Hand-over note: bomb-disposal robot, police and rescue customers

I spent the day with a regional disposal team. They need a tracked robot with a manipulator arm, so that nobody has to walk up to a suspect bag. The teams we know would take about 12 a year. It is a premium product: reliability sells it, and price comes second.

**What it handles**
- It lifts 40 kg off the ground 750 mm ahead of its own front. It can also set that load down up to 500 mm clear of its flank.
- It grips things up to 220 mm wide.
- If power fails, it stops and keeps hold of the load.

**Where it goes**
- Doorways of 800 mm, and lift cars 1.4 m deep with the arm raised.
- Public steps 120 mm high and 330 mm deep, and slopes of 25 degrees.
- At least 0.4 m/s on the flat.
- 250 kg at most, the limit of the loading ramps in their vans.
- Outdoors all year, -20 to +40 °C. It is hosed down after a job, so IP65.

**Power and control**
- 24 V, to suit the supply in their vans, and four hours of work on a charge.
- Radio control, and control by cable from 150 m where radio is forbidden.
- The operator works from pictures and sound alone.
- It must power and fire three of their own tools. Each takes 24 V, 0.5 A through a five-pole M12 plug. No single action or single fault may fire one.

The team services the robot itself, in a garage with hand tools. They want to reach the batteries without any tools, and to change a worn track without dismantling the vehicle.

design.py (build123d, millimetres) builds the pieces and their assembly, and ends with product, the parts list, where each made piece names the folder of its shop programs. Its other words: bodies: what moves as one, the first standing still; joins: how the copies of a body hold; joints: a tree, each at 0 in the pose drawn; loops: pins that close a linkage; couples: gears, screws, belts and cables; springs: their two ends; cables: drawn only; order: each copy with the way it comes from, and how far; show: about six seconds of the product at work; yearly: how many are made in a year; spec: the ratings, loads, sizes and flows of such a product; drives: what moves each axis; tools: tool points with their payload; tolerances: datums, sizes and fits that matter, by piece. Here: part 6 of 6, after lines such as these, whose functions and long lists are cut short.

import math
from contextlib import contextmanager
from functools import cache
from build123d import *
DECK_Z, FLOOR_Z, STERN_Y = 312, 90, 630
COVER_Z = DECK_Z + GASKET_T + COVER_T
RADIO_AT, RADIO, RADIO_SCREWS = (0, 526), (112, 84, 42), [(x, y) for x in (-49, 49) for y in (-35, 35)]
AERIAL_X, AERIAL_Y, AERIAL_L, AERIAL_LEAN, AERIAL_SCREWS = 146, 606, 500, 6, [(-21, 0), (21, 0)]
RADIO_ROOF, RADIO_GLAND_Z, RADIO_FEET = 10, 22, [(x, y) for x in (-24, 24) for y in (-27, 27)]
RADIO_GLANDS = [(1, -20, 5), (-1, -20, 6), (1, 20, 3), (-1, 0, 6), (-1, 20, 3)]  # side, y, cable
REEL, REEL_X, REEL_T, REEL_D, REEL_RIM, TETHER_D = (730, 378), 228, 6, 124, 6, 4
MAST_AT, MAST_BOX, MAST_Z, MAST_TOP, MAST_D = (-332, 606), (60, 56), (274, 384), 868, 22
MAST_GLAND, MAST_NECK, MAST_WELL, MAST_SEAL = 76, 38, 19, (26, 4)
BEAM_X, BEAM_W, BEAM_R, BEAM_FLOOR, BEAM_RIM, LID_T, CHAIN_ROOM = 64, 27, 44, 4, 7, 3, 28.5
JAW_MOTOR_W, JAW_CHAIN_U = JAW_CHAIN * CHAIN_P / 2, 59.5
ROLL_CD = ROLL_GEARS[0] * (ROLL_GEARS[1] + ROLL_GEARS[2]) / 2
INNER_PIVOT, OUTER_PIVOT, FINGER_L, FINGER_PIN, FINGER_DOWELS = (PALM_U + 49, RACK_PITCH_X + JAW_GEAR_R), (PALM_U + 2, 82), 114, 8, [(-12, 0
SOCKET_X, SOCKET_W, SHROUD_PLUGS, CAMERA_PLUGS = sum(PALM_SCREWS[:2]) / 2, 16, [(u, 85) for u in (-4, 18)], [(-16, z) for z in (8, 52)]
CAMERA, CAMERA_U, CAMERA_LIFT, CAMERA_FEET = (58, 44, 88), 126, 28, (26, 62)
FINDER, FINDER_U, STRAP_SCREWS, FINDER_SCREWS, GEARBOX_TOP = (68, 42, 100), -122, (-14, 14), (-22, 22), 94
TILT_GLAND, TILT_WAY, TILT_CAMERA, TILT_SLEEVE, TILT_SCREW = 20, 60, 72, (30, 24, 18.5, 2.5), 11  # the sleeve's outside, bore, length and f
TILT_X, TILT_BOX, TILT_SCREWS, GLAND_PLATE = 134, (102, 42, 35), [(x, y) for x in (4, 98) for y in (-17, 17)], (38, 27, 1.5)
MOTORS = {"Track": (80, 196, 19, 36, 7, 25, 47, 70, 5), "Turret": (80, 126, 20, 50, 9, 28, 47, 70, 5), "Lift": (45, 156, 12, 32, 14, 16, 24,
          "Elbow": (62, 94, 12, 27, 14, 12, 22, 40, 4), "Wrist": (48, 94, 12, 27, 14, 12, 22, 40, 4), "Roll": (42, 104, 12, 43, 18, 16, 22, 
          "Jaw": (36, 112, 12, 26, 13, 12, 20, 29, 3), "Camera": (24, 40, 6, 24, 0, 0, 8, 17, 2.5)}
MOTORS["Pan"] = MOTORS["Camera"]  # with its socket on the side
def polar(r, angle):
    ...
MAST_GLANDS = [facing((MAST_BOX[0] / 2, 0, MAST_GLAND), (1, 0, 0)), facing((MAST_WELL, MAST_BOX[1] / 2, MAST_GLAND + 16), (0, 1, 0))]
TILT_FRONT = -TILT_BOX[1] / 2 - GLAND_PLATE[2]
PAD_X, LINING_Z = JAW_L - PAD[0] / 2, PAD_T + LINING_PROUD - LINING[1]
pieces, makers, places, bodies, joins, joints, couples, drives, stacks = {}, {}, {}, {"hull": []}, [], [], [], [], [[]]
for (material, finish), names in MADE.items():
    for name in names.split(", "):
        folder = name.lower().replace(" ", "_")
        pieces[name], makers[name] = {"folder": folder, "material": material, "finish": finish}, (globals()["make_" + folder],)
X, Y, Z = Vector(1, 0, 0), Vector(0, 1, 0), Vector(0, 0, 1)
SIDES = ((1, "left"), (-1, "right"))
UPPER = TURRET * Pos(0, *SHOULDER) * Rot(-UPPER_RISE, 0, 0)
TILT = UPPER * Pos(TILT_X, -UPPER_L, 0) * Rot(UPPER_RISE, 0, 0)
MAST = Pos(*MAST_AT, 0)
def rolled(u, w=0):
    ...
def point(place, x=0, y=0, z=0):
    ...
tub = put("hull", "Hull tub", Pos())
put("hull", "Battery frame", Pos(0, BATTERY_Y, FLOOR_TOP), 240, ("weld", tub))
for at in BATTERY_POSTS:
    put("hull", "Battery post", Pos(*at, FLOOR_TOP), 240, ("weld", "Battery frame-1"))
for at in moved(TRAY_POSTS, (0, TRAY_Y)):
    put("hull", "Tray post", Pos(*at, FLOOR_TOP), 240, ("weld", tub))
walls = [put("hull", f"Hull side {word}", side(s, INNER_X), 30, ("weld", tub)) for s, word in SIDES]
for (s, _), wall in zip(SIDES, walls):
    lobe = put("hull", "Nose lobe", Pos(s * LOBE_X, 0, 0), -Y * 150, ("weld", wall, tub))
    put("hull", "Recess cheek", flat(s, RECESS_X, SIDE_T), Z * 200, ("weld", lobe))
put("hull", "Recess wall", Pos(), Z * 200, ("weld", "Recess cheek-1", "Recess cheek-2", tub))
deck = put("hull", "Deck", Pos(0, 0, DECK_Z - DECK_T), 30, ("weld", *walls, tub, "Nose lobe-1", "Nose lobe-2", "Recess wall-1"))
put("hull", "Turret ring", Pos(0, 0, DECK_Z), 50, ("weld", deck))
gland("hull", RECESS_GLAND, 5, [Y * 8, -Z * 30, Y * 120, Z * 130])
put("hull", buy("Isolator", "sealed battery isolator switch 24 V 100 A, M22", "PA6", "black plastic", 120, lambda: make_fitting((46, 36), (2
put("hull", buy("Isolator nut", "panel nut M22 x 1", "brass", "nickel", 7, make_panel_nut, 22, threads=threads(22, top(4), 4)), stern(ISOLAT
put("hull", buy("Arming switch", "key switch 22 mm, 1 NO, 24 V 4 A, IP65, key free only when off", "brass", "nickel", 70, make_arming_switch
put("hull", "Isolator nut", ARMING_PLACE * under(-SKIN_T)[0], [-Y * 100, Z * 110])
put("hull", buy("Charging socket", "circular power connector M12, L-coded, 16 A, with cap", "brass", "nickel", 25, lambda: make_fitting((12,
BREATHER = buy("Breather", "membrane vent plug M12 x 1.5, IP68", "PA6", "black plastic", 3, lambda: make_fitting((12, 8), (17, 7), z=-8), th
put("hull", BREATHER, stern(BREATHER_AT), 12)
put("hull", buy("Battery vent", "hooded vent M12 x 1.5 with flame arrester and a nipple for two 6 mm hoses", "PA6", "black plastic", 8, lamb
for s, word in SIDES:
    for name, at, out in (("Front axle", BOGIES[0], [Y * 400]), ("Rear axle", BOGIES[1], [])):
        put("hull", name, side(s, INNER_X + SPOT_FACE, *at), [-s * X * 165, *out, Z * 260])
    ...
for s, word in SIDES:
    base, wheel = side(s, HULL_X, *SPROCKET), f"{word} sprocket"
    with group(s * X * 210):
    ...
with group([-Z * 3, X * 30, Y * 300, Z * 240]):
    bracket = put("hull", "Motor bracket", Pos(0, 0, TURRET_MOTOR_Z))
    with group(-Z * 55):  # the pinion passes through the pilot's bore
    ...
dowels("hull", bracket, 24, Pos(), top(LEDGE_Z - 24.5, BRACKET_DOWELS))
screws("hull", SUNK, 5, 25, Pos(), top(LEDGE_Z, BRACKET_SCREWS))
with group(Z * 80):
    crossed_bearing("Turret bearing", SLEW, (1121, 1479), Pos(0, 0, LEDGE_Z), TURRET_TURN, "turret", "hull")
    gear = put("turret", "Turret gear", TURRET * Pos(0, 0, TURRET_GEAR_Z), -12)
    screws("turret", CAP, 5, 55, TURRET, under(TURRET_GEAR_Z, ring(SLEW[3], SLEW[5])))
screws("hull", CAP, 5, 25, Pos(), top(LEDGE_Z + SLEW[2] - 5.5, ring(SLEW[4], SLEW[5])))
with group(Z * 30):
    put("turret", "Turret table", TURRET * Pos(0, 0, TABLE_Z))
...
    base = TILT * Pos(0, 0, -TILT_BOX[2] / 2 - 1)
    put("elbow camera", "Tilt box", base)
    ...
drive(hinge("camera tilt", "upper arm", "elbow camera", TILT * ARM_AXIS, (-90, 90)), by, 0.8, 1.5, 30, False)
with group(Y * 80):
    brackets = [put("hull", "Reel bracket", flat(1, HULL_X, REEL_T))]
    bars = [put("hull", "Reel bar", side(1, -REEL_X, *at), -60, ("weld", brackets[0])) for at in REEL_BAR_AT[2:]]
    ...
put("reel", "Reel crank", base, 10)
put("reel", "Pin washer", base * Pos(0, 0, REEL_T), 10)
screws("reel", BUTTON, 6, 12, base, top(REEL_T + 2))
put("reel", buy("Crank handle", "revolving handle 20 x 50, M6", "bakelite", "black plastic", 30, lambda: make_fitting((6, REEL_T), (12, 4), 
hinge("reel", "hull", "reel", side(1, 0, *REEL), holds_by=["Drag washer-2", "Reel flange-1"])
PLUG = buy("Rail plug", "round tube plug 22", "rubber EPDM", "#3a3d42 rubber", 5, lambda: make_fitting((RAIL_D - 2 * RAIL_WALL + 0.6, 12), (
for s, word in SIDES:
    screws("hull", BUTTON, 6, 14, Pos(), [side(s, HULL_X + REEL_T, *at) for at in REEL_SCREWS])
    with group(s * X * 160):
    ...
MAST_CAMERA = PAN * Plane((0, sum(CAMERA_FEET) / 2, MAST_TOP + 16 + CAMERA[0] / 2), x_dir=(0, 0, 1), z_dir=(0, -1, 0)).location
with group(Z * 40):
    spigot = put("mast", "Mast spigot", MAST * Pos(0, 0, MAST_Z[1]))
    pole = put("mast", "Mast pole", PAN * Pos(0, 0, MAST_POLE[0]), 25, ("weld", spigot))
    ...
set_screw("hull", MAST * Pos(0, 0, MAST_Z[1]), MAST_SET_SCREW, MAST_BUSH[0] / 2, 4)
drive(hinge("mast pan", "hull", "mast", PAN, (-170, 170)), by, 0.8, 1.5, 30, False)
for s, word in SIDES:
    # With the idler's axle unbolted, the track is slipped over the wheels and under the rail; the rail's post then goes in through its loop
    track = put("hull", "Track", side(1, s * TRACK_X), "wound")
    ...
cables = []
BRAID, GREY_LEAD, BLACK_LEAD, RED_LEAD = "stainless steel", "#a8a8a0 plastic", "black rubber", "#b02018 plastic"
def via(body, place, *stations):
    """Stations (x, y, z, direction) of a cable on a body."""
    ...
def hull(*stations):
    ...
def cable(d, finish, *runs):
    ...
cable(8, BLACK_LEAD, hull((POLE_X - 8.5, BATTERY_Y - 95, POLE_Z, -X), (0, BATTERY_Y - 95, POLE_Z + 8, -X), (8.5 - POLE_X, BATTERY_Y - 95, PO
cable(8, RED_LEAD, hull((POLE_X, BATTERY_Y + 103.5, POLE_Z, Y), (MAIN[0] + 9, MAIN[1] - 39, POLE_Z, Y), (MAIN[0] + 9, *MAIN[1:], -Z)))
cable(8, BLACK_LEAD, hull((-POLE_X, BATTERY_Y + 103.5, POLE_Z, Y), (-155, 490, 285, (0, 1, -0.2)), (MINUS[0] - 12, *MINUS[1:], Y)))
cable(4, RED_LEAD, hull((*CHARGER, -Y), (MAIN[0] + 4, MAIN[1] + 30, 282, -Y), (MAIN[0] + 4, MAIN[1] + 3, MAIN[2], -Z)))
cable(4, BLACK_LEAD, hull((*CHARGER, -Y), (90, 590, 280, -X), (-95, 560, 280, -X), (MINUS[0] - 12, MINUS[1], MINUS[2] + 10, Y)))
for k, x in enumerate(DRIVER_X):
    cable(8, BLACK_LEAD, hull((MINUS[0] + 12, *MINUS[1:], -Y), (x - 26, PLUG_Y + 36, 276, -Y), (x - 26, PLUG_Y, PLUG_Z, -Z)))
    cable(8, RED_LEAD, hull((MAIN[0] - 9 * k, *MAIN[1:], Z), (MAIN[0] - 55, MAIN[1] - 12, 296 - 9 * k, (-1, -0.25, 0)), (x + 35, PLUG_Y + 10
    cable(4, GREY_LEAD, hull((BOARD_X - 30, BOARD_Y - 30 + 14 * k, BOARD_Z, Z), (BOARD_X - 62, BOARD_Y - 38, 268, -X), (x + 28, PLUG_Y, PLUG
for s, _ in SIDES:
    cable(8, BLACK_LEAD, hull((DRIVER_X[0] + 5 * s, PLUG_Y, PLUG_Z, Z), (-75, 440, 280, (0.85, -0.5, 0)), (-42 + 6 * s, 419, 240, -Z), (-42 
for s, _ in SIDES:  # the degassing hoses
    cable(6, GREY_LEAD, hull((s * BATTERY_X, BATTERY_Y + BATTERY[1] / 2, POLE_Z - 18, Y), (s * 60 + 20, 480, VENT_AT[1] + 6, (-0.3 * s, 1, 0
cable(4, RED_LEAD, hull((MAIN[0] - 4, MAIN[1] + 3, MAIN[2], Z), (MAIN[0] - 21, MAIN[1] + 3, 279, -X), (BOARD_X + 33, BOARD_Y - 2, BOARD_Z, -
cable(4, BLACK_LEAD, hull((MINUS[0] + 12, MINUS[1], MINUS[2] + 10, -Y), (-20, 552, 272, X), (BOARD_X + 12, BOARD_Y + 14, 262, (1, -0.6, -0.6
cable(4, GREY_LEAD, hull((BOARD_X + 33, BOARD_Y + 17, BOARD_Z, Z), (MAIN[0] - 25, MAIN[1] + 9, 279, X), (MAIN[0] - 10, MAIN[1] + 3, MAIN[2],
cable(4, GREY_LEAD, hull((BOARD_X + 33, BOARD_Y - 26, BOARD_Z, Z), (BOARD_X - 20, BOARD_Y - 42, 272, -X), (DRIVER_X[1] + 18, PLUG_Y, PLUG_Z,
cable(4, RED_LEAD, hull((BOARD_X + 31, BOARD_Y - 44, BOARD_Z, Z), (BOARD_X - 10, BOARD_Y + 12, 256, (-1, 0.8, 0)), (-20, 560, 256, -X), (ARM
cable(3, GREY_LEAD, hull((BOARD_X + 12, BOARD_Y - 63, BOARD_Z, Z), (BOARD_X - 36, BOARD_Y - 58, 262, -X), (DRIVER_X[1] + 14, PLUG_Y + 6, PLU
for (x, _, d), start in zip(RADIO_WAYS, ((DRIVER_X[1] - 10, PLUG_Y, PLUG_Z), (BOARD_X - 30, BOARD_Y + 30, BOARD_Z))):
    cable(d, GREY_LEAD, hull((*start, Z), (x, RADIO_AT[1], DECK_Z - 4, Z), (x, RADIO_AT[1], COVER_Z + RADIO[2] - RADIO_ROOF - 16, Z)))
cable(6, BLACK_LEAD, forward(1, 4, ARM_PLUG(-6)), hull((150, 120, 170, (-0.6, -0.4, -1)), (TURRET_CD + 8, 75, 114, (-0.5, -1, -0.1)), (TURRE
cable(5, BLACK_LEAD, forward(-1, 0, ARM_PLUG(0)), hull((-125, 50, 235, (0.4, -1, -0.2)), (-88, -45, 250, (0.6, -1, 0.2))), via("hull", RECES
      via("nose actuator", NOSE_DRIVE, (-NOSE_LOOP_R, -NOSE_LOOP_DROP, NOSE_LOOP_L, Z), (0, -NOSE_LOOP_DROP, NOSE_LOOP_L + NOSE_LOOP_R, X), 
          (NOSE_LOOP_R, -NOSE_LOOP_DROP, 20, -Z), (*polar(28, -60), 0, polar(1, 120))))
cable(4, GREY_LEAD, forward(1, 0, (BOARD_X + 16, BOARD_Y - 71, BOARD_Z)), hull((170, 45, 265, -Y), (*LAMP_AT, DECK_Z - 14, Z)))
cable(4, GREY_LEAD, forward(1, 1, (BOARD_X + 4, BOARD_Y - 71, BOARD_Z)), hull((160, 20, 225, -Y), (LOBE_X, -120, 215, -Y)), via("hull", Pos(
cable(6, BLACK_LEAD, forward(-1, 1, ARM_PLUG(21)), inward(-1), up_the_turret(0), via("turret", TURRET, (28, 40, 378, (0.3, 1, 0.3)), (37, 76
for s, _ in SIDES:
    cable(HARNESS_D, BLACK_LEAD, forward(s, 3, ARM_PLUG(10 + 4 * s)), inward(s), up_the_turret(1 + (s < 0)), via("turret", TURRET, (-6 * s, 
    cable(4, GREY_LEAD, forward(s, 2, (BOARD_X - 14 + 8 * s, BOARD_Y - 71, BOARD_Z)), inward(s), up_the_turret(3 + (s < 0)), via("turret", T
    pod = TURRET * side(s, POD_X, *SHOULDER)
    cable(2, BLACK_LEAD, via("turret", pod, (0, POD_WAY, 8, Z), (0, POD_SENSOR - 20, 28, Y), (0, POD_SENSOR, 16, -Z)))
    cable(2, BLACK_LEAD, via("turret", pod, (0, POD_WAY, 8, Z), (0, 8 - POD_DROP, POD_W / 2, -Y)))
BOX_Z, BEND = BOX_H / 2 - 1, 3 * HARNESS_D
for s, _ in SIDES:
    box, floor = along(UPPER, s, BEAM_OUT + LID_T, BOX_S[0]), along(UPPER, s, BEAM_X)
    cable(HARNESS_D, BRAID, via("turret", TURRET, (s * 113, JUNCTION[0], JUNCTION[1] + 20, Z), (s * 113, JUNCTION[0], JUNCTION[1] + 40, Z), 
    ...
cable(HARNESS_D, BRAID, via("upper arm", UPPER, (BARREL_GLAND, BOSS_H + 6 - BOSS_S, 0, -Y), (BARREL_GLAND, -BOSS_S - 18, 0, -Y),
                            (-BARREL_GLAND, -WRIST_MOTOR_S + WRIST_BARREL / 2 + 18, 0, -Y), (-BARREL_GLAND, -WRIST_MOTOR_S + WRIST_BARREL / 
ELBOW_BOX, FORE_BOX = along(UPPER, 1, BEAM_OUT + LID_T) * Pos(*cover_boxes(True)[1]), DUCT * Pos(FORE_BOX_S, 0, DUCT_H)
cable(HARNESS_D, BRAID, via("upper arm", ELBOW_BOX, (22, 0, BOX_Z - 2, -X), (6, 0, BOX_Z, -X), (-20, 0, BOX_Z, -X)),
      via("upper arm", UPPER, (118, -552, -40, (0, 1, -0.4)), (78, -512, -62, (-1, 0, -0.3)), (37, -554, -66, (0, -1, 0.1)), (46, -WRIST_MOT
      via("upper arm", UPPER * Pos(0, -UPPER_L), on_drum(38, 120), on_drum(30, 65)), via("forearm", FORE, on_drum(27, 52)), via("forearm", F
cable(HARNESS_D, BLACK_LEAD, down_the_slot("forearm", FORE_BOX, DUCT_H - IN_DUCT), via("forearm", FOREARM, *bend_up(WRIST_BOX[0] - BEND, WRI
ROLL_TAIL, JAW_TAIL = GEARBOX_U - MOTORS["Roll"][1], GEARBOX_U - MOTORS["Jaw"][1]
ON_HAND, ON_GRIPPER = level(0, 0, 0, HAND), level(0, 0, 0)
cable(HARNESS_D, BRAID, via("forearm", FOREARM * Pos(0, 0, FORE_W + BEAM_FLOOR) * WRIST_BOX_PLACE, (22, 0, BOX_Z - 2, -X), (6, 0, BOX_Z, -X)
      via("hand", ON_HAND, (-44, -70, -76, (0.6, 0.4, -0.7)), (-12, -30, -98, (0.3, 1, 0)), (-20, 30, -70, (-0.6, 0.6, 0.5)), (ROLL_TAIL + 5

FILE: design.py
cable(5, BLACK_LEAD, via("hand", ON_HAND, (ROLL_TAIL, ROLL_CD, 0, -X), (JAW_TAIL - 30, ROLL_CD / 2, JAW_MOTOR_W / 2, (0, -1, 1.3)), (JAW_TAIL, 0, JAW_MOTOR_W, X)))
cable(4, BLACK_LEAD, via("hand", ON_HAND, (JAW_TAIL, 6, JAW_MOTOR_W, -X), (FINDER_U, 28, JAW_MOTOR_W + 14, (-0.5, 0.6, 0.6)), (FINDER_U - 10, 40, GEARBOX_TOP + 6, Z), (FINDER_U - 10, FINDER[1] / 2, GEARBOX_TOP + 26, -Y)))
cable(5, GREY_LEAD, via("hand", ON_HAND, (ROLL_TAIL, ROLL_CD + 8, 0, -X), (ROLL_TAIL - 22, ROLL_CD + 16, 22, Z), (ROLL_TAIL, ROLL_CD + 16, 46, X),
                        *[(10 + polar(22, 90 * k - 90)[0], ROLL_CD + 16 + 2 * k, 68 + polar(22, 90 * k - 90)[1], (polar(1, 90 * k)[0], 0, polar(1, 90 * k)[1])) for k in range(5)],  # a loop for the roll
                        (60, 68, 66, (1, 0, 0.5))),
      via("gripper", ON_GRIPPER, (110, 42, CAMERA_W + 24, (0, -0.6, 0.3)), (CAMERA_U - 40, 18, CAMERA_W + 6, (0, -1, -0.4)), (CAMERA_U - 20, 0, CAMERA_W, X), (CAMERA_U + CAMERA[2] + LID_T - 30, 0, CAMERA_W, X)))
cable(3, GREY_LEAD, via("gripper", ON_GRIPPER, (CAMERA_U - 22, 0, CAMERA_W, -X), (CAMERA_U - 38, SOCKET_X / 2, CAMERA_W - 6, (0, -1, -0.6))), via("gripper", SOCKET_BRACKET, (0, SOCKET_W, -2, Z), (0, SOCKET_W, 2, Z)))
TILT_PLUG = (4 + MOTORS["Camera"][1], 0, 0)
cable(6, GREY_LEAD, via("elbow camera", TILT, (TILT_GLAND, TILT_FRONT + 5, -1, -Y), (TILT_GLAND, TILT_FRONT - 20, -1, -Y), (TILT_GLAND, TILT_FRONT - 44, -30, -Z)),
      via("upper arm", UPPER, (150, -600, -100, (0, 1, -0.2)), (138, -470, -115, (-0.1, 1, 0.6)), (126, -444, -62, (-0.2, -0.2, 1)), (114, -520, -24, (-0.1, -1, 0.15))), via("upper arm", ELBOW_BOX, (-18, 0, BOX_Z, X)))
cable(5, GREY_LEAD, via("elbow camera", TILT, (TILT_CAMERA + 10, 26, 37, Y), (TILT_CAMERA + 14, 48, 10, -Z), (TILT_CAMERA + 26, 10, -50, (0, -1, -0.8)), (TILT_CAMERA + 10, -10, -78, -X), (TILT_WAY, 0, -TILT_BOX[2] / 2 - 5, Z), (TILT_WAY, 0, -TILT_BOX[2] / 2 + 4, Z), (*TILT_PLUG, -X)))
cable(4, BLACK_LEAD, via("elbow camera", TILT, (TILT_GLAND, TILT_FRONT + 6.7, -1, X), (TILT_WAY - 10, TILT_FRONT + 6.7, -1, X), (TILT_WAY + 2, -7, 2, Y), (*TILT_PLUG, -X)))


# ---- On the rear deck
def into_radio(k):
    s, y, _ = RADIO_GLANDS[k]
    return hull(*[(s * x, RADIO_AT[1] + y, COVER_Z + RADIO_GLAND_Z, -s * X) for x in (RADIO[0] / 2 + 20, 32)])


def into_mast(k):
    return via("hull", MAST * Pos(0, 0, MAST_Z[0]) * MAST_GLANDS[k], (0, 0, 20, -Z), (0, 0, (MAST_WELL, 6)[k] - MAST_BOX[k] / 2, -Z))


def turned_round(stations):
    return [[body, at, [-v for v in to]] for body, at, to in stations[::-1]]


cable(6, GREY_LEAD, via("mast", MAST_CAMERA, (0, 0, CAMERA[2] + LID_T - 30, -Z), (0, 0, -20, -Z), (-30, 0, -44, -X)),
      hull((-368, 664, 780, -Z), (-340, 640, 590, -Z), (-372, 650, 440, -Z), (-326, 682, 394, -Z)), into_mast(1))
cable(6, GREY_LEAD, turned_round(into_mast(0)), hull((-195, 565, 368, (1, -0.5, 0))), into_radio(3))
cable(6, GREY_LEAD, hull((-REEL_X, *REEL, -X), (-REEL_X - 16, *REEL, -X), (-REEL_X - 44, 690, 378, -Y), (-205, 525, 378, (1, -0.6, -0.2))), into_radio(1))
for (s, _), k in zip(SIDES, (2, 4)):
    cable(3, BLACK_LEAD, hull((s * AERIAL_X, AERIAL_Y - 9, DECK_Z + 3, -Y), (s * AERIAL_X, AERIAL_Y - 24, COVER_Z + 8, (0, -1, 0.5))), into_radio(k))
COIL = Plane((-48, 546, 428), x_dir=(1, 0, -0.45), z_dir=(0.1, -1, 0.22)).location  # the service pendant's lead, coiled up
cable(5, BLACK_LEAD, turned_round(into_radio(0)), hull((RADIO[0] / 2 + 40, RADIO_AT[1] + RADIO_GLANDS[0][1], COVER_Z + RADIO_GLAND_Z + 22, Z)),
      via("hull", COIL, *[(polar(84 - k, 90 * k)[0], polar(66 - k, 90 * k)[1], 1.6 * k, (*polar(1, 90 * k + 90), 0)) for k in range(1, 10)]))


@cache
def shape(name):
    maker, *sizes = makers[name]
    return maker(*sizes)

def copies(name):
    return [place * shape(name) for place in places[name]]


if __name__ == "__main__":
    assembly = Compound(children=[
        *copies("Hull tub"),  # Hull tub
        *copies("Battery frame"),  # Battery frame
        *copies("Battery post"),  # Battery post
        *copies("Tray post"),  # Tray post
        *copies("Hull side left"),  # Hull side left
        *copies("Hull side right"),  # Hull side right
        *copies("Nose lobe"),  # Nose lobe
        *copies("Recess cheek"),  # Recess cheek
        *copies("Recess wall"),  # Recess wall
        *copies("Deck"),  # Deck
        *copies("Turret ring"),  # Turret ring
        *copies("Gland for 5 mm"),  # Gland for 5 mm
        *copies("Isolator"),  # Isolator
        *copies("Isolator nut"),  # Isolator nut
        *copies("Arming switch"),  # Arming switch
        *copies("Charging socket"),  # Charging socket
        *copies("Breather"),  # Breather
        *copies("Battery vent"),  # Battery vent
        *copies("Front axle"),  # Front axle
        *copies("Button screw M6x16"),  # Button screw M6x16
        *copies("Rear axle"),  # Rear axle
        *copies("Bogie stop"),  # Bogie stop
        *copies("Stop washer"),  # Stop washer
        *copies("Hexagon bolt M10x16"),  # Hexagon bolt M10x16
        *copies("Drive housing"),  # Drive housing
        *copies("Bearing 6005 inner"),  # Bearing 6005 inner
        *copies("Bearing 6005 outer"),  # Bearing 6005 outer
        *copies("Drive shaft"),  # Drive shaft
        *copies("Circlip 25"),  # Circlip 25
        *copies("Shaft seal"),  # Shaft seal
        *copies("Track motor"),  # Track motor
        *copies("Track motor shaft"),  # Track motor shaft
        *copies("Cap screw M5x18"),  # Cap screw M5x18
        *copies("Cap screw M6x18"),  # Cap screw M6x18
        *copies("Sprocket hub"),  # Sprocket hub
        *copies("Outer sprocket"),  # Outer sprocket
        *copies("Inner sprocket"),  # Inner sprocket
        *copies("Axle washer"),  # Axle washer
        *copies("Hexagon bolt M8x14"),  # Hexagon bolt M8x14
        *copies("Sprocket cap"),  # Sprocket cap
        *copies("Countersunk screw M6x70"),  # Countersunk screw M6x70
        *copies("Motor bracket"),  # Motor bracket
        *copies("Turret motor"),  # Turret motor
        *copies("Turret motor shaft"),  # Turret motor shaft
        *copies("Turret pinion"),  # Turret pinion
        *copies("Set screw M4x5"),  # Set screw M4x5
        *copies("Countersunk screw M5x20"),  # Countersunk screw M5x20
        *copies("Dowel 6x20"),  # Dowel 6x20
        *copies("Pinion bridge"),  # Pinion bridge
        *copies("Bearing 3804 inner"),  # Bearing 3804 inner
        *copies("Bearing 3804 outer"),  # Bearing 3804 outer
        *copies("Cap screw M6x40"),  # Cap screw M6x40
        *copies("Dowel 6x24"),  # Dowel 6x24
        *copies("Countersunk screw M5x25"),  # Countersunk screw M5x25
        *copies("Turret bearing inner"),  # Turret bearing inner
        *copies("Turret bearing outer"),  # Turret bearing outer
        *copies("Turret gear"),  # Turret gear
        *copies("Cap screw M5x55"),  # Cap screw M5x55
        *copies("Cap screw M5x25"),  # Cap screw M5x25
        *copies("Turret table"),  # Turret table
        *copies("Turret seal"),  # Turret seal
        *copies("Cap screw M5x16"),  # Cap screw M5x16
        *copies("Inner lever"),  # Inner lever
        *copies("Pivot bush"),  # Pivot bush
        *copies("Lever spacer"),  # Lever spacer
        *copies("Idler axle"),  # Idler axle
        *copies("Roller axle"),  # Roller axle
        *copies("Idler washer"),  # Idler washer
        *copies("Hexagon bolt M10x25"),  # Hexagon bolt M10x25
        *copies("Lever crank"),  # Lever crank
        *copies("Front cross bar"),  # Front cross bar
        *copies("Rear cross bar"),  # Rear cross bar
        *copies("Cross bar end"),  # Cross bar end
        *copies("Hexagon bolt M8x20"),  # Hexagon bolt M8x20
        *copies("Bogie spacer"),  # Bogie spacer
        *copies("Rocker"),  # Rocker
        *copies("Rocker hub"),  # Rocker hub
        *copies("Wheel axle"),  # Wheel axle
        *copies("Wheel hub"),  # Wheel hub
        *copies("Wheel tyre"),  # Wheel tyre
        *copies("Bearing 6004 inner"),  # Bearing 6004 inner
        *copies("Bearing 6004 outer"),  # Bearing 6004 outer
        *copies("Circlip 20"),  # Circlip 20
        *copies("Wheel cap"),  # Wheel cap
        *copies("Countersunk screw M3x10"),  # Countersunk screw M3x10
        *copies("Idler cap"),  # Idler cap
        *copies("Roller hub"),  # Roller hub
        *copies("Roller tyre"),  # Roller tyre
        *copies("Bearing 6002 inner"),  # Bearing 6002 inner
        *copies("Bearing 6002 outer"),  # Bearing 6002 outer
        *copies("Circlip 15"),  # Circlip 15
        *copies("Roller cap"),  # Roller cap
        *copies("Outer lever"),  # Outer lever
        *copies("Hexagon bolt M6x16"),  # Hexagon bolt M6x16
        *copies("Hexagon bolt M8x16"),  # Hexagon bolt M8x16
        *copies("Nose actuator"),  # Nose actuator
        *copies("Nose actuator rod"),  # Nose actuator rod
        *copies("Nose pin"),  # Nose pin
        *copies("Circlip 12"),  # Circlip 12
        *copies("Crank pin"),  # Crank pin
        *copies("Tray"),  # Tray
        *copies("Track driver"),  # Track driver
        *copies("Cap screw M4x8"),  # Cap screw M4x8
        *copies("Arm driver"),  # Arm driver
        *copies("Contactor"),  # Contactor
        *copies("Board spacer"),  # Board spacer
        *copies("Control board"),  # Control board
        *copies("Cap screw M3x12"),  # Cap screw M3x12
        *copies("Cap screw M6x16"),  # Cap screw M6x16
        *copies("Battery"),  # Battery
        *copies("Battery bar"),  # Battery bar
        *copies("Power lamp"),  # Power lamp
        *copies("Hatch gasket"),  # Hatch gasket
        *copies("Button hatch"),  # Button hatch
        *copies("Stop button"),  # Stop button
        *copies("Button nut"),  # Button nut
        *copies("Button screw M3x10"),  # Button screw M3x10
        *copies("Hatch"),  # Hatch
        *copies("Rating plate"),  # Rating plate
        *copies("Cover gasket"),  # Cover gasket
        *copies("Deck cover"),  # Deck cover
        *copies("Grommet 24x3"),  # Grommet 24x3
        *copies("Radio box"),  # Radio box
        *copies("Radio"),  # Radio
        *copies("Gland for 6 mm"),  # Gland for 6 mm
        *copies("Gland for 3 mm"),  # Gland for 3 mm
        *copies("Cap screw M4x12"),  # Cap screw M4x12
        *copies("Sealing washer"),  # Sealing washer
        *copies("Wing screw"),  # Wing screw
        *copies("Turret flange"),  # Turret flange
        *copies("Cable seal"),  # Cable seal
        *copies("Cheek"),  # Cheek
        *copies("Shoulder journal"),  # Shoulder journal
        *copies("Countersunk screw M5x16"),  # Countersunk screw M5x16
        *copies("Data plate"),  # Data plate
        *copies("Cap screw M6x25"),  # Cap screw M6x25
        *copies("Tie bar"),  # Tie bar
        *copies("Button screw M5x20"),  # Button screw M5x20
        *copies("Junction box"),  # Junction box
        *copies("Cap screw M4x45"),  # Cap screw M4x45
        *copies("Elbow fitting"),  # Elbow fitting
        *copies("Inner shoulder sleeve"),  # Inner shoulder sleeve
        *copies("Lift lid"),  # Lift lid
        *copies("Plain bush 25x10"),  # Plain bush 25x10
        *copies("Lift tube"),  # Lift tube
        *copies("Plain bush 50x40"),  # Plain bush 50x40
        *copies("Ball screw"),  # Ball screw
        *copies("Ball nut"),  # Ball nut
        *copies("Lift rod"),  # Lift rod
        *copies("Plain bush 25x30"),  # Plain bush 25x30
        *copies("Rod wiper"),  # Rod wiper
        *copies("Thrust bearing seat"),  # Thrust bearing seat
        *copies("Thrust bearing runner"),  # Thrust bearing runner
        *copies("Screw gear"),  # Screw gear
        *copies("Lock nut M10"),  # Lock nut M10
        *copies("Lift motor"),  # Lift motor
        *copies("Lift motor shaft"),  # Lift motor shaft
        *copies("Countersunk screw M4x18"),  # Countersunk screw M4x18
        *copies("Lift gear"),  # Lift gear
        *copies("Set screw M4x6"),  # Set screw M4x6
        *copies("Lift case"),  # Lift case
        *copies("Cap screw M5x30"),  # Cap screw M5x30
        *copies("Lift tie"),  # Lift tie
        *copies("Lift sleeve"),  # Lift sleeve
        *copies("Lift pin"),  # Lift pin
        *copies("Pin washer"),  # Pin washer
        *copies("Button screw M6x12"),  # Button screw M6x12
        *copies("Left beam"),  # Left beam
        *copies("Bearing 3205 inner"),  # Bearing 3205 inner
        *copies("Bearing 3205 outer"),  # Bearing 3205 outer
        *copies("Dowel 10x24"),  # Dowel 10x24
        *copies("Shoulder crank"),  # Shoulder crank
        *copies("Cap screw M8x25"),  # Cap screw M8x25
        *copies("Elbow tensioner"),  # Elbow tensioner
        *copies("Chain tensioner"),  # Chain tensioner
        *copies("Elbow barrel"),  # Elbow barrel
        *copies("Elbow motor"),  # Elbow motor
        *copies("Elbow motor shaft"),  # Elbow motor shaft
        *copies("Elbow barrel cap"),  # Elbow barrel cap
        *copies("Barrel boss"),  # Barrel boss
        *copies("Ferrule"),  # Ferrule
        *copies("Wrist barrel"),  # Wrist barrel
        *copies("Wrist motor"),  # Wrist motor
        *copies("Wrist motor shaft"),  # Wrist motor shaft
        *copies("Wrist barrel cap"),  # Wrist barrel cap
        *copies("Countersunk screw M4x16"),  # Countersunk screw M4x16
        *copies("Countersunk screw M4x12"),  # Countersunk screw M4x12
        *copies("Elbow spacer"),  # Elbow spacer
        *copies("Elbow reducer"),  # Elbow reducer
        *copies("Elbow reducer output"),  # Elbow reducer output
        *copies("Elbow reducer input"),  # Elbow reducer input
        *copies("Cap screw M6x35"),  # Cap screw M6x35
        *copies("Chain sprocket"),  # Chain sprocket
        *copies("Elbow chain"),  # Elbow chain
        *copies("Forearm"),  # Forearm
        *copies("Forearm cover"),  # Forearm cover
        *copies("Button screw M5x16"),  # Button screw M5x16
        *copies("Wrist reducer"),  # Wrist reducer
        *copies("Wrist reducer flange"),  # Wrist reducer flange
        *copies("Wrist reducer input"),  # Wrist reducer input
        *copies("Jack shaft"),  # Jack shaft
        *copies("Key 4x12"),  # Key 4x12
        *copies("Forearm chain"),  # Forearm chain
        *copies("Cap screw M6x45"),  # Cap screw M6x45
        *copies("Right beam"),  # Right beam
        *copies("Elbow plate"),  # Elbow plate
        *copies("Dowel 6x16"),  # Dowel 6x16
        *copies("Elbow journal"),  # Elbow journal
        *copies("Bearing 6801 inner"),  # Bearing 6801 inner
        *copies("Bearing 6801 outer"),  # Bearing 6801 outer
        *copies("Wrist chain"),  # Wrist chain
        *copies("Rod sleeve"),  # Rod sleeve
        *copies("Rod pin"),  # Rod pin
        *copies("Left beam cover"),  # Left beam cover
        *copies("Cable clip"),  # Cable clip
        *copies("Countersunk screw M3x8"),  # Countersunk screw M3x8
        *copies("Conduit box"),  # Conduit box
        *copies("Conduit fitting"),  # Conduit fitting
        *copies("Button screw M3x6"),  # Button screw M3x6
        *copies("Tilt stub"),  # Tilt stub
        *copies("Button screw M3x8"),  # Button screw M3x8
        *copies("Angle magnet"),  # Angle magnet
        *copies("Outer shoulder sleeve"),  # Outer shoulder sleeve
        *copies("Spring arm"),  # Spring arm
        *copies("Pod"),  # Pod
        *copies("Cable bush 8"),  # Cable bush 8
        *copies("Angle sensor"),  # Angle sensor
        *copies("Tool socket"),  # Tool socket
        *copies("Cap screw M5x20"),  # Cap screw M5x20
        *copies("Pod lid"),  # Pod lid
        *copies("Microphone"),  # Microphone
        *copies("Spring anchor"),  # Spring anchor
        *copies("Button screw M5x12"),  # Button screw M5x12
        *copies("Spring post"),  # Spring post
        *copies("Cap screw M5x45"),  # Cap screw M5x45
        *copies("Balance spring"),  # Balance spring
        *copies("Beam cover"),  # Beam cover
        *copies("Button screw M3x5"),  # Button screw M3x5
        *copies("Blanking plug"),  # Blanking plug
        *copies("Elbow cap"),  # Elbow cap
        *copies("Cap screw M5x6"),  # Cap screw M5x6
        *copies("Wrist plate"),  # Wrist plate
        *copies("Countersunk screw M4x8"),  # Countersunk screw M4x8
        *copies("Cable bush 16"),  # Cable bush 16
        *copies("Wrist cap"),  # Wrist cap
        *copies("Forearm duct"),  # Forearm duct
        *copies("Countersunk screw M3x14"),  # Countersunk screw M3x14
        *copies("Beam tie"),  # Beam tie
        *copies("Forearm tie"),  # Forearm tie
        *copies("Wrist housing"),  # Wrist housing
        *copies("Countersunk screw M5x14"),  # Countersunk screw M5x14
        *copies("Hand gearbox"),  # Hand gearbox
        *copies("Jaw motor"),  # Jaw motor
        *copies("Jaw motor shaft"),  # Jaw motor shaft
        *copies("Countersunk screw M3x12"),  # Countersunk screw M3x12
        *copies("Roll motor"),  # Roll motor
        *copies("Roll motor shaft"),  # Roll motor shaft
        *copies("Countersunk screw M3x30"),  # Countersunk screw M3x30
        *copies("Roll pinion"),  # Roll pinion
        *copies("Set screw M4x4"),  # Set screw M4x4
        *copies("Countersunk screw M5x12"),  # Countersunk screw M5x12
        *copies("Jaw sprocket"),  # Jaw sprocket
        *copies("Jaw chain"),  # Jaw chain
        *copies("Roll housing"),  # Roll housing
        *copies("Bearing 6001 inner"),  # Bearing 6001 inner
        *copies("Bearing 6001 outer"),  # Bearing 6001 outer
        *copies("Roll bearing inner"),  # Roll bearing inner
        *copies("Roll bearing outer"),  # Roll bearing outer
        *copies("Cap screw M4x20"),  # Cap screw M4x20
        *copies("Roll gear"),  # Roll gear
        *copies("Countersunk screw M4x25"),  # Countersunk screw M4x25
        *copies("Jaw bearing seat"),  # Jaw bearing seat
        *copies("Jaw bearing runner"),  # Jaw bearing runner
        *copies("Jaw screw"),  # Jaw screw
        *copies("Palm"),  # Palm
        *copies("Plain bush 12x10"),  # Plain bush 12x10
        *copies("Countersunk screw M4x20"),  # Countersunk screw M4x20
        *copies("Cap screw M4x40"),  # Cap screw M4x40
        *copies("Button screw M4x12"),  # Button screw M4x12
        *copies("Button screw M4x30"),  # Button screw M4x30
        *copies("Jaw rack"),  # Jaw rack
        *copies("Jaw nut"),  # Jaw nut
        *copies("Nose block"),  # Nose block
        *copies("Plain bush 8x10"),  # Plain bush 8x10
        *copies("Gripper plate"),  # Gripper plate
        *copies("Countersunk screw M4x14"),  # Countersunk screw M4x14
        *copies("Finger gear"),  # Finger gear

        *copies("Dowel 6x40"),  # Dowel 6x40
        *copies("Finger bar"),  # Finger bar
        *copies("Finger sleeve"),  # Finger sleeve
        *copies("Finger link"),  # Finger link
        *copies("Gripper camera housing"),  # Gripper camera housing
        *copies("Gripper camera face"),  # Gripper camera face
        *copies("Camera module"),  # Camera module
        *copies("Lamp"),  # Lamp
        *copies("Button screw M2.5x5"),  # Button screw M2.5x5
        *copies("Camera riser"),  # Camera riser
        *copies("Countersunk screw M4x40"),  # Countersunk screw M4x40
        *copies("Socket bracket"),  # Socket bracket
        *copies("Hexagon bolt M6x65"),  # Hexagon bolt M6x65
        *copies("Lock nut M6"),  # Lock nut M6
        *copies("Jaw"),  # Jaw
        *copies("Jaw pad"),  # Jaw pad
        *copies("Large washer M4"),  # Large washer M4
        *copies("Lock nut M4"),  # Lock nut M4
        *copies("Jaw lining"),  # Jaw lining
        *copies("Finger pin"),  # Finger pin
        *copies("Rangefinder"),  # Rangefinder
        *copies("Rangefinder window"),  # Rangefinder window
        *copies("Finder strap"),  # Finder strap
        *copies("Motor shroud"),  # Motor shroud
        *copies("Countersunk screw M4x10"),  # Countersunk screw M4x10
        *copies("Set screw M4x8"),  # Set screw M4x8
        *copies("Tilt box"),  # Tilt box
        *copies("Camera motor"),  # Camera motor
        *copies("Camera motor shaft"),  # Camera motor shaft
        *copies("Tilt sleeve"),  # Tilt sleeve
        *copies("Button screw M2.5x14"),  # Button screw M2.5x14
        *copies("Grommet 8x2"),  # Grommet 8x2
        *copies("Tilt lid"),  # Tilt lid
        *copies("Elbow camera"),  # Elbow camera
        *copies("Button screw M4x8"),  # Button screw M4x8
        *copies("Reel bracket"),  # Reel bracket
        *copies("Reel bar"),  # Reel bar
        *copies("Cable drum"),  # Cable drum
        *copies("Crank flange"),  # Crank flange
        *copies("Reel flange"),  # Reel flange
        *copies("Reel plate"),  # Reel plate
        *copies("Reel bush"),  # Reel bush
        *copies("Drag washer"),  # Drag washer
        *copies("Reel crank"),  # Reel crank
        *copies("Crank handle"),  # Crank handle
        *copies("Button screw M6x14"),  # Button screw M6x14
        *copies("Rail"),  # Rail
        *copies("Rail brace"),  # Rail brace
        *copies("Rail ear"),  # Rail ear
        *copies("Rail stub"),  # Rail stub
        *copies("Button screw M6x18"),  # Button screw M6x18
        *copies("Rail plug"),  # Rail plug
        *copies("Aerial"),  # Aerial
        *copies("Aerial tie"),  # Aerial tie
        *copies("Mast box"),  # Mast box
        *copies("Mast lid"),  # Mast lid
        *copies("Pan motor"),  # Pan motor
        *copies("Pan motor shaft"),  # Pan motor shaft
        *copies("Button screw M2.5x8"),  # Button screw M2.5x8
        *copies("Plain bush 20x15"),  # Plain bush 20x15
        *copies("Mast seal"),  # Mast seal
        *copies("Mast clamp"),  # Mast clamp
        *copies("Mast spigot"),  # Mast spigot
        *copies("Mast pole"),  # Mast pole
        *copies("Mast collar"),  # Mast collar
        *copies("Mast table"),  # Mast table
        *copies("Countersunk screw M6x25"),  # Countersunk screw M6x25
        *copies("Mast camera housing"),  # Mast camera housing
        *copies("Mast camera face"),  # Mast camera face
        *copies("Cap screw M4x22"),  # Cap screw M4x22
        *copies("Track"),  # Track
        *copies("Rail post"),  # Rail post
        *copies("Rail foot"),  # Rail foot
        *copies("Post cap"),  # Post cap
        *copies("Hexagon bolt M8x110"),  # Hexagon bolt M8x110
    ])

product = {
    "name": "MRK-27 tracked bomb-disposal robot",
    "yearly": 12,
    "pieces": pieces,
    "bodies": bodies,
    "joins": joins,
    "joints": joints,
    "loops": loops,
    "couples": couples,
    "drives": drives,
    "springs": springs,
    "cables": cables,
    "tools": [{"on": "Jaw pad-1", "at": point(rolled(OUTER_PIVOT[0] + FINGER_L + PAD_X)), "payload_kg": 40}],
    "tolerances": {"together": [["Left beam", "Elbow spacer"]]},
    "order": stacks[0],
    "show": [{"move": {"left track": 360, "right track": 360, "mast pan": 60}, "seconds": 1.2},
             {"move": {"turret": 30, "shoulder": -45, "elbow": 25, "wrist": -25, "jaws": 60, "camera tilt": 15}, "seconds": 1.6},
             {"move": {"jaws": 5, "levers": 3}, "seconds": 0.8},
             {"move": {"turret": -40, "shoulder": 5, "elbow": 45, "wrist": -45, "roll": 90}, "seconds": 1.6},
             {"move": {"turret": 0, "shoulder": 0, "elbow": 0, "wrist": 0, "roll": 0, "jaws": 0, "levers": 0, "mast pan": 0, "camera tilt": 0}, "seconds": 1.4}],
    "spec": {"grams": 210000, "volts": 24, "ip": 65, "run_hours": 4},
}
